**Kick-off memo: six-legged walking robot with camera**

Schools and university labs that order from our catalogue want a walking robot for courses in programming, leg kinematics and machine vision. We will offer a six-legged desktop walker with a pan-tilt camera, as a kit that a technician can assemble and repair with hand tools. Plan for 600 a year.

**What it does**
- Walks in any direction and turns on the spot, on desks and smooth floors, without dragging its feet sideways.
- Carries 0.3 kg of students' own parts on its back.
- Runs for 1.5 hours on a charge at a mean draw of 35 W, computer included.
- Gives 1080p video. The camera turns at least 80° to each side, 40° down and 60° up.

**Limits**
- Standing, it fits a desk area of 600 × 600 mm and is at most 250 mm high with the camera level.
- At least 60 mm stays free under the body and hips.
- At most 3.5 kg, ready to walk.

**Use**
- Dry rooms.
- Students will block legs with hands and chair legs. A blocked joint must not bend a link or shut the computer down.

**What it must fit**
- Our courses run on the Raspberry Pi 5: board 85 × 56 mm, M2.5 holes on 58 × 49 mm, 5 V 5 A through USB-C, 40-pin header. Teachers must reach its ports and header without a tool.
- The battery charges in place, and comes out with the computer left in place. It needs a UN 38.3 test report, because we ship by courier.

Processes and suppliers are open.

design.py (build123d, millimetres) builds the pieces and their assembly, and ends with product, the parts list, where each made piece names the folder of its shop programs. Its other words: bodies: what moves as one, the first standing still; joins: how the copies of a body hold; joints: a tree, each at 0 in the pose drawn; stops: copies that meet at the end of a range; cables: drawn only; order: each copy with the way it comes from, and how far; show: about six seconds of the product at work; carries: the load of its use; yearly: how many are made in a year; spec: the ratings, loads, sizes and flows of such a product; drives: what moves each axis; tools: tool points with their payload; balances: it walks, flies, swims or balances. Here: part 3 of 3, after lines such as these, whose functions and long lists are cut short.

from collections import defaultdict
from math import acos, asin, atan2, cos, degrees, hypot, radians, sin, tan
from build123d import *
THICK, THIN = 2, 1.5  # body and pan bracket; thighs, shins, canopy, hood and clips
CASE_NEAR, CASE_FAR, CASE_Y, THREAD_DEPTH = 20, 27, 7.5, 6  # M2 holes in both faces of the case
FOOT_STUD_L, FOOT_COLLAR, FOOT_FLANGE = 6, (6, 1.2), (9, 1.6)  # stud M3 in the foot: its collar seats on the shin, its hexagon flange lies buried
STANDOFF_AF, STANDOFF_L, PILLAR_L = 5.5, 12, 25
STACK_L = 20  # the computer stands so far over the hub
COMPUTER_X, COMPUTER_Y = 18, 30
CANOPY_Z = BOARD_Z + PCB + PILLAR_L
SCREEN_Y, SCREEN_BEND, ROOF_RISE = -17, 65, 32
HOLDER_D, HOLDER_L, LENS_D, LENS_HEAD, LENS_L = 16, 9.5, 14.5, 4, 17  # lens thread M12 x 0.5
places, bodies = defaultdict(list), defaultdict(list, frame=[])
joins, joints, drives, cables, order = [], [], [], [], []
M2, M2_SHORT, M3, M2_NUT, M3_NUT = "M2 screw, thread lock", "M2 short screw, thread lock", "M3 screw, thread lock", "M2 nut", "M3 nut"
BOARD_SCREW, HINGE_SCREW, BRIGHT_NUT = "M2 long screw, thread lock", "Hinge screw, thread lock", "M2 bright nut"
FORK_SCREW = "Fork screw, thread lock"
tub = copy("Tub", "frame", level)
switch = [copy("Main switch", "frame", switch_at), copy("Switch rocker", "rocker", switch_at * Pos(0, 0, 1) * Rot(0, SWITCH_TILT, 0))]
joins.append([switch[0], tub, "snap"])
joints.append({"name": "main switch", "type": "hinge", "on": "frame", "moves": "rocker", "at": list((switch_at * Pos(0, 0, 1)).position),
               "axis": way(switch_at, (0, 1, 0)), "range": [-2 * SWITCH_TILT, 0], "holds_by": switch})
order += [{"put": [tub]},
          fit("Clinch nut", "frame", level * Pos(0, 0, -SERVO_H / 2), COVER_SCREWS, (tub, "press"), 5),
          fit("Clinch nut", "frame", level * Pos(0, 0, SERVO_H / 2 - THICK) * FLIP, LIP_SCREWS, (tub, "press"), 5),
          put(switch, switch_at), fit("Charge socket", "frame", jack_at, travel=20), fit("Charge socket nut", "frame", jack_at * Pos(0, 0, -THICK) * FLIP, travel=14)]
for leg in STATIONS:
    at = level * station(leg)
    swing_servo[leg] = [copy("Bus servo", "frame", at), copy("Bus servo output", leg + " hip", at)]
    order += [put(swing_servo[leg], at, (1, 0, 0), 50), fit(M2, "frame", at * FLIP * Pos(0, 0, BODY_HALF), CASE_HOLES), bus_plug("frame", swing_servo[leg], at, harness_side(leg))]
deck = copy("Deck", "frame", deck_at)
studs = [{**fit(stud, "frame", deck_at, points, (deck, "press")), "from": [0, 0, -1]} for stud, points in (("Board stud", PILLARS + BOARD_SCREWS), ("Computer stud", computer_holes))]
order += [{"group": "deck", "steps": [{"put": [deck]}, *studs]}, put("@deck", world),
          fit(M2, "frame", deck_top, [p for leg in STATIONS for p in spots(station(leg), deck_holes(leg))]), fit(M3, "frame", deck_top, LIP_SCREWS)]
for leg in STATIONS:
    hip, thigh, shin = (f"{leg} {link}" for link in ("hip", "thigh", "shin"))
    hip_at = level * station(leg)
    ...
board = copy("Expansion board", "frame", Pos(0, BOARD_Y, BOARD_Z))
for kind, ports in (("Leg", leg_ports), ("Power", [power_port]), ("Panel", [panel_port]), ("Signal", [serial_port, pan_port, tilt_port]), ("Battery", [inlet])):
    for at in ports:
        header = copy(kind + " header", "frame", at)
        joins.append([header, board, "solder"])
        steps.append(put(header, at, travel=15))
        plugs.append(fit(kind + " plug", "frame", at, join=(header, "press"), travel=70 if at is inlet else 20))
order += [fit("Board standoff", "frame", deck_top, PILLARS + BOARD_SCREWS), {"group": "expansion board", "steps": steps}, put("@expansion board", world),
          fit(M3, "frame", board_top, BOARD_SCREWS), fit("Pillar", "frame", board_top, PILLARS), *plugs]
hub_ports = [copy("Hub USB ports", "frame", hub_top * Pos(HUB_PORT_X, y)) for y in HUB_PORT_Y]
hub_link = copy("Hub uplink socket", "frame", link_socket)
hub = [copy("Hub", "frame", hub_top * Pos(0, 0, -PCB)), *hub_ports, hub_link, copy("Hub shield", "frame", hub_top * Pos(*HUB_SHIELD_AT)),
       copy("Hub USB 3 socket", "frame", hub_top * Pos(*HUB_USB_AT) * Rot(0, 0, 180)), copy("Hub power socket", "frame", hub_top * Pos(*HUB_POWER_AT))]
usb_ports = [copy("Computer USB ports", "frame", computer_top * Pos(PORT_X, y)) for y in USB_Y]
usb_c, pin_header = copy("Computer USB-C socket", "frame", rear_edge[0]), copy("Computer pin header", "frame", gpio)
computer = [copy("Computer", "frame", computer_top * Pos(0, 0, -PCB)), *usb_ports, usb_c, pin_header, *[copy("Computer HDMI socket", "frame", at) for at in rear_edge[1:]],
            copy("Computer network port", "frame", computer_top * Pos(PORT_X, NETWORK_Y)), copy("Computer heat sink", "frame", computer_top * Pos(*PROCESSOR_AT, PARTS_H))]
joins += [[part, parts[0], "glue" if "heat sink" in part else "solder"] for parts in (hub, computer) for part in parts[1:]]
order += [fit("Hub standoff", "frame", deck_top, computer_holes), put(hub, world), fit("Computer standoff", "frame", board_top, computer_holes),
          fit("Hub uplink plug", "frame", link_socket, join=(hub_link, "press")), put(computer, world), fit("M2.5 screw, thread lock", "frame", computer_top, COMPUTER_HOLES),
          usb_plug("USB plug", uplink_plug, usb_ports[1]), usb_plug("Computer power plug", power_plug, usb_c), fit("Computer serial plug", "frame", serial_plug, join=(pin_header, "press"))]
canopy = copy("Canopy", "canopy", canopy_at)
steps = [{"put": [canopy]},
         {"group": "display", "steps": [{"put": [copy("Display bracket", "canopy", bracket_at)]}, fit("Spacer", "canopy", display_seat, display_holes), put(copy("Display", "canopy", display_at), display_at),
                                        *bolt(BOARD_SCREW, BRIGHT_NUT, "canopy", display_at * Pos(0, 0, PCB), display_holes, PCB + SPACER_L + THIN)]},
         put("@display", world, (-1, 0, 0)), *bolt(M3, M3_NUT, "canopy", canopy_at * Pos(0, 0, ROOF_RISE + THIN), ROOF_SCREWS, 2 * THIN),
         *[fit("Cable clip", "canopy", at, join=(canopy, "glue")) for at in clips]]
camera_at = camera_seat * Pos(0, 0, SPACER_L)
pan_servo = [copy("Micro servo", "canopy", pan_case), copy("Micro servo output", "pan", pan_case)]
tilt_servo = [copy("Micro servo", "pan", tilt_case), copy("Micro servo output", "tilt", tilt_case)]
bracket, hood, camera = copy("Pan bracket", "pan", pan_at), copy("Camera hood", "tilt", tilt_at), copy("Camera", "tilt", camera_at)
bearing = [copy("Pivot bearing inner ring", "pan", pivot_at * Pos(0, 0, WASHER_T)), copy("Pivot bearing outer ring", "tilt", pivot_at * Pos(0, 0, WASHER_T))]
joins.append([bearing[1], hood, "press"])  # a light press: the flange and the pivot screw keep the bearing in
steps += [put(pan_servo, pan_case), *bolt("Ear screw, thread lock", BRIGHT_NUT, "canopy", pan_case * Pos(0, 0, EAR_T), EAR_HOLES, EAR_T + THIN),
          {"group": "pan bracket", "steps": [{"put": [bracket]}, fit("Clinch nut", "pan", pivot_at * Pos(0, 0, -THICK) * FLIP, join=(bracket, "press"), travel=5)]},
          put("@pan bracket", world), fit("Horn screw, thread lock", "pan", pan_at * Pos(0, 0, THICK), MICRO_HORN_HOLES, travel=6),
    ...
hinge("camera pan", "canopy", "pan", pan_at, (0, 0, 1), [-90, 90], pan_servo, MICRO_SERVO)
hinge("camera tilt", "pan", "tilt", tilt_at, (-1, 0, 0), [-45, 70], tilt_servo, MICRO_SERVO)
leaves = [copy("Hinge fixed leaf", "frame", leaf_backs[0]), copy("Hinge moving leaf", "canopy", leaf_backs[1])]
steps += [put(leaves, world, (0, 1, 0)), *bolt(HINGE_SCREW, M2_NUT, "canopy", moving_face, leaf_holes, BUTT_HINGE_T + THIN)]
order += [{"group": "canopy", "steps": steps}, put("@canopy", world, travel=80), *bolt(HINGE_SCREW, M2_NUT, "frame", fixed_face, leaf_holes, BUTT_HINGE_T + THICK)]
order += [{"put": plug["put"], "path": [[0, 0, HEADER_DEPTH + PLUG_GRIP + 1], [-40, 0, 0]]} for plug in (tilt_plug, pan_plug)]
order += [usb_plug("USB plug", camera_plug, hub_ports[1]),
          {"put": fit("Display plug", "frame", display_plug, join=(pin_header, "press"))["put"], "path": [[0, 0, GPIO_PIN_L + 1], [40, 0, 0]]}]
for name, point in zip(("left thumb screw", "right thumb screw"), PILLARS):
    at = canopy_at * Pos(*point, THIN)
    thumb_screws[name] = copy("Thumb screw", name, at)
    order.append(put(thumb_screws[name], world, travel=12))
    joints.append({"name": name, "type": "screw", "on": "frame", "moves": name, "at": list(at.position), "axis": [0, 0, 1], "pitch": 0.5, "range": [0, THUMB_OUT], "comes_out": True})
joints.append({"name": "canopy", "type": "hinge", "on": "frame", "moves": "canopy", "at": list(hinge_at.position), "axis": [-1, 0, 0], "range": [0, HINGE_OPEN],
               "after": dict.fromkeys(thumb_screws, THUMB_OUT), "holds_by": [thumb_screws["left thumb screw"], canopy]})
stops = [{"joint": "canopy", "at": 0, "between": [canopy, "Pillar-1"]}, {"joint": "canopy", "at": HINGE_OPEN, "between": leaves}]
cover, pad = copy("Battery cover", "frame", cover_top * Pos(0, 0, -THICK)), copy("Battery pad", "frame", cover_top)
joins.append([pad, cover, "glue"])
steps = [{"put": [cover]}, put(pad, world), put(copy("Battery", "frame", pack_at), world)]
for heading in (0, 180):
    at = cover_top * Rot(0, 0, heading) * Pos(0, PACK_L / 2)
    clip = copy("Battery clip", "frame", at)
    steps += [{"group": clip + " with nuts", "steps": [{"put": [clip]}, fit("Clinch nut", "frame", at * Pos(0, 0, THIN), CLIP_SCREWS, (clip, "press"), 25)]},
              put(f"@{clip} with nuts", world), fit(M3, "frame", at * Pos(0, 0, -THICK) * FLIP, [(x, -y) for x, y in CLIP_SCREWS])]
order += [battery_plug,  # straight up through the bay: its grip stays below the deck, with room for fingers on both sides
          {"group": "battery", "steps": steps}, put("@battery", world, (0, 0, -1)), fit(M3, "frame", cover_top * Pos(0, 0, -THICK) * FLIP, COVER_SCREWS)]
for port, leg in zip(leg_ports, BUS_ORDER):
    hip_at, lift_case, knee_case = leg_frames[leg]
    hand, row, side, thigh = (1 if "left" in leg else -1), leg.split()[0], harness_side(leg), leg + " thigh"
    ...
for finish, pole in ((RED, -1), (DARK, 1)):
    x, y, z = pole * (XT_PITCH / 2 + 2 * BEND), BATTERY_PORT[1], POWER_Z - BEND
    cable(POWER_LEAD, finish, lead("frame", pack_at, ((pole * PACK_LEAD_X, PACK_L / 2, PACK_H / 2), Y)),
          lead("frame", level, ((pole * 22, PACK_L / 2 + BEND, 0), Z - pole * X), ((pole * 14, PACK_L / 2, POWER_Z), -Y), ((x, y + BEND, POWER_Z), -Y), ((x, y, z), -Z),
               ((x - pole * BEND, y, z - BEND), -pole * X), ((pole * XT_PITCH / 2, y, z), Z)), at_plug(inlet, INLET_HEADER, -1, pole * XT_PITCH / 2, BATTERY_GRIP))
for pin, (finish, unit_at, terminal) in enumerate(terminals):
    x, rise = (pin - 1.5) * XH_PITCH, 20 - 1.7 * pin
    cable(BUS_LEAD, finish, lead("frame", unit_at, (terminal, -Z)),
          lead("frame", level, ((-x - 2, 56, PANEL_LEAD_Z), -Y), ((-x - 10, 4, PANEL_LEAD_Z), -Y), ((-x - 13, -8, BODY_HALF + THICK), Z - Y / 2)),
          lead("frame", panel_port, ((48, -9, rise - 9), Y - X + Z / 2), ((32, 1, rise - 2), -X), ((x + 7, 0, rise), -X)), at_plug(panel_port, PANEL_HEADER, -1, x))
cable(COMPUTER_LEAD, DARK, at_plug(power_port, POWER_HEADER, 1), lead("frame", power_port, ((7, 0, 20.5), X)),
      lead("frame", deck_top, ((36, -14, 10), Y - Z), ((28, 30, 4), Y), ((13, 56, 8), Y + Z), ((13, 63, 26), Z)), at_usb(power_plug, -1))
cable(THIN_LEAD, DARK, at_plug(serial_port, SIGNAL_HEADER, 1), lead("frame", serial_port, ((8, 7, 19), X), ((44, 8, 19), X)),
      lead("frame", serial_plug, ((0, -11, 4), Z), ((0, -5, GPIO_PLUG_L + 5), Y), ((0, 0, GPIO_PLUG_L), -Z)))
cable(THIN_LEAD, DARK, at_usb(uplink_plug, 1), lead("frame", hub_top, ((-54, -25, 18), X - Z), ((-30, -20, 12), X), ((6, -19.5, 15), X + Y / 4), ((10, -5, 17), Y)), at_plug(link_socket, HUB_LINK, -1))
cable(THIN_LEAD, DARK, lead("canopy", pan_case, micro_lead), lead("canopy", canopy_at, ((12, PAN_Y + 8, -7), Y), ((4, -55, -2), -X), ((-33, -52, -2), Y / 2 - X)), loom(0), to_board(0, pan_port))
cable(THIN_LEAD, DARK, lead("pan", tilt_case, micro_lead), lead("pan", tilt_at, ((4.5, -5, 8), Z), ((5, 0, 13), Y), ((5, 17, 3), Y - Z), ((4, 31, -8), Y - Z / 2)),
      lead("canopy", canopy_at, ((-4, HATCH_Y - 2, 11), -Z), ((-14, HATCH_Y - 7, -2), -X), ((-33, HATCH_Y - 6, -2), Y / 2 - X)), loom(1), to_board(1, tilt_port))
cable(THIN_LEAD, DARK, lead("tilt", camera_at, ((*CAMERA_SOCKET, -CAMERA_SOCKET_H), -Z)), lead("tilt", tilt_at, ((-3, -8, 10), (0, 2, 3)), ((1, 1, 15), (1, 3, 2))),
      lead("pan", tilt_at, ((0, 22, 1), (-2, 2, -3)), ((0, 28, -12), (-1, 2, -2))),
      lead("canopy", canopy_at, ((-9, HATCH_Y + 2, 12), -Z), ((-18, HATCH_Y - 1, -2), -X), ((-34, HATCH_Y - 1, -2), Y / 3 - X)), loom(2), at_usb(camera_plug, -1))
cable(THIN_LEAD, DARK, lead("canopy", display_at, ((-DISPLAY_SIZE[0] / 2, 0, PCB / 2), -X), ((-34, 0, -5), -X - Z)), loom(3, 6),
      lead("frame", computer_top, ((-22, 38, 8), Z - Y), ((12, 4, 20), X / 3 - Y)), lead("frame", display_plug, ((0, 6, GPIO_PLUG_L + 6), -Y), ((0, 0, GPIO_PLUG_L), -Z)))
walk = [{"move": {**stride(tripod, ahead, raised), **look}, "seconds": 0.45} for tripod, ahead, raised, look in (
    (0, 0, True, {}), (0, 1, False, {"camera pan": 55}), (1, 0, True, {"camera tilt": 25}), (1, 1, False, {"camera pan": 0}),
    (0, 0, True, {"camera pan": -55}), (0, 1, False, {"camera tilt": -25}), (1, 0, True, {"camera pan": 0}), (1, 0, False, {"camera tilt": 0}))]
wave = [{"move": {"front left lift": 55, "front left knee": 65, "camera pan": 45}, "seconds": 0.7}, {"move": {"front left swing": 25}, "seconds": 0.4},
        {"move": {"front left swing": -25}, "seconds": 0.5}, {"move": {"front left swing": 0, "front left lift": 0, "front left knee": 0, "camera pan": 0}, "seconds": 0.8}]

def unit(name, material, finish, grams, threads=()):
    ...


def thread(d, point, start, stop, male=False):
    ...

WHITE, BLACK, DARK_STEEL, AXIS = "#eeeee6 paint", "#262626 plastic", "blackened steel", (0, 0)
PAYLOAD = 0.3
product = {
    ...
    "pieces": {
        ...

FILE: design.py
        "Leg header": unit("JST VH header B3P-VH, three pins, 10 A", "PA66", "white plastic", 1), "Leg plug": unit("JST VH plug VHR-3N, 10 A", "PA66", "white plastic", 0.9),
        "Power header": unit("JST VH header B2P-VH, two pins, 10 A", "PA66", "white plastic", 0.7), "Power plug": unit("JST VH plug VHR-2N, 10 A", "PA66", "white plastic", 0.6),
        "Signal header": unit("JST XH header B3B-XH-A, three pins, 3 A", "PA66", "white plastic", 0.4), "Signal plug": unit("JST XH plug XHP-3, 3 A", "PA66", "white plastic", 0.3),
        "Panel header": unit("JST XH header B4B-XH-A, four pins, 3 A", "PA66", "white plastic", 0.5), "Panel plug": unit("JST XH plug XHP-4, 3 A", "PA66", "white plastic", 0.4),
        "Battery header": unit("XT60-M connector, upright, 30 A (60 A peak)", "PA66", "#e0b422 plastic", 3.5),
        "Battery plug": unit("XT60H-F plug with cap, 30 A (60 A peak)", "PA66", "#e0b422 plastic", 4),
        "Board standoff": unit("brass standoff M3 x 12, tapped through", "brass", "brass", 2.1, [thread(3, AXIS, 0, STANDOFF_L)]),
        "Hub standoff": unit("brass standoff M2.5 x 12, tapped through", "brass", "brass", 1.8, [thread(2.5, AXIS, 0, STANDOFF_L)]),
        "Computer standoff": unit("brass standoff M2.5 x 20, with a 6 mm stud", "brass", "brass", 3.6, [thread(2.5, AXIS, STACK_L, STACK_L - THREAD_DEPTH), thread(2.5, AXIS, 0, -6, True)]),
        "Spacer": unit("round spacer M2 x 3, bore 2.2, outside 4, nylon", "PA6", BLACK, 0.03),
        "Pillar": unit("nickel-plated brass standoff M3 x 25, with a 6 mm stud", "brass", "nickel", 5.5, [thread(3, AXIS, PILLAR_L, PILLAR_L - THREAD_DEPTH), thread(3, AXIS, 0, -6, True)]),
        "Foot stud": unit("steel moulding stud M3 x 6 with collar and hexagon flange 9, primed for rubber, with a locking patch", "steel", DARK_STEEL, 1.5, [thread(3, AXIS, 0, FOOT_STUD_L, True)]),
        HINGE_SCREW: unit("countersunk screw ISO 7046 M2 x 5", "steel", "zinc steel", 0.13, [thread(2, AXIS, -1, -5, True)]),
        "Thumb screw": unit("knurled thumb screw M3 x 6, head 10 x 5.5, with a nylon locking patch", "steel", DARK_STEEL, 3.5, [thread(3, AXIS, 0, -6, True)]),
        "Board stud": {"bought": "STUD M3x8"}, "Computer stud": {"bought": "STUD M2.5x8"}, "Clinch nut": {"bought": "CLINCH M3"},
        M2: {"bought": "ISO7045 M2x6", "finish": DARK_STEEL}, M2_SHORT: {"bought": "ISO7045 M2x5", "finish": DARK_STEEL}, M3: {"bought": "ISO7045 M3x6", "finish": DARK_STEEL},
        "M2.5 screw, thread lock": {"bought": "ISO7045 M2.5x6", "finish": DARK_STEEL}, "Horn screw, thread lock": {"bought": "ISO7045 M2x4", "finish": "nickel"},
        FORK_SCREW: {"bought": "ISO7045 M2x8", "finish": DARK_STEEL},
        BOARD_SCREW: {"bought": "ISO7045 M2x8", "finish": "nickel"}, "Ear screw, thread lock": {"bought": "ISO7045 M2x6", "finish": "nickel"},
        "Pivot screw, thread lock": {"bought": "ISO7045 M3x8", "finish": "nickel"},
        "Pivot washer": {"bought": "ISO7089 M3"}, M2_NUT: {"bought": "ISO4032 M2", "finish": DARK_STEEL},
        BRIGHT_NUT: {"bought": "ISO4032 M2", "finish": "nickel"}, M3_NUT: {"bought": "ISO4032 M3", "finish": DARK_STEEL},
    },
    "bodies": dict(bodies),
    "joins": joins,
    "joints": joints,
    "stops": stops,
    "drives": drives,
    "tools": [{"on": canopy, "at": [0, COMPUTER_Y, CANOPY_Z + ROOF_RISE + THIN], "payload_kg": PAYLOAD},
              {"on": camera, "at": list((camera_at * Pos(0, 0, LENS_L)).position), "payload_kg": 0.02}],  # the head carries nothing: this is its lead's drag
    "carries": [{"on": [canopy], "newtons": round(9.81 * PAYLOAD)}],
    "balances": True,
    "cables": cables,
    "order": order,
    "show": walk + wave,
    "spec": {"grams": 2700, "volts": 7.4, "watts": 35, "run_hours": 1.5},
}
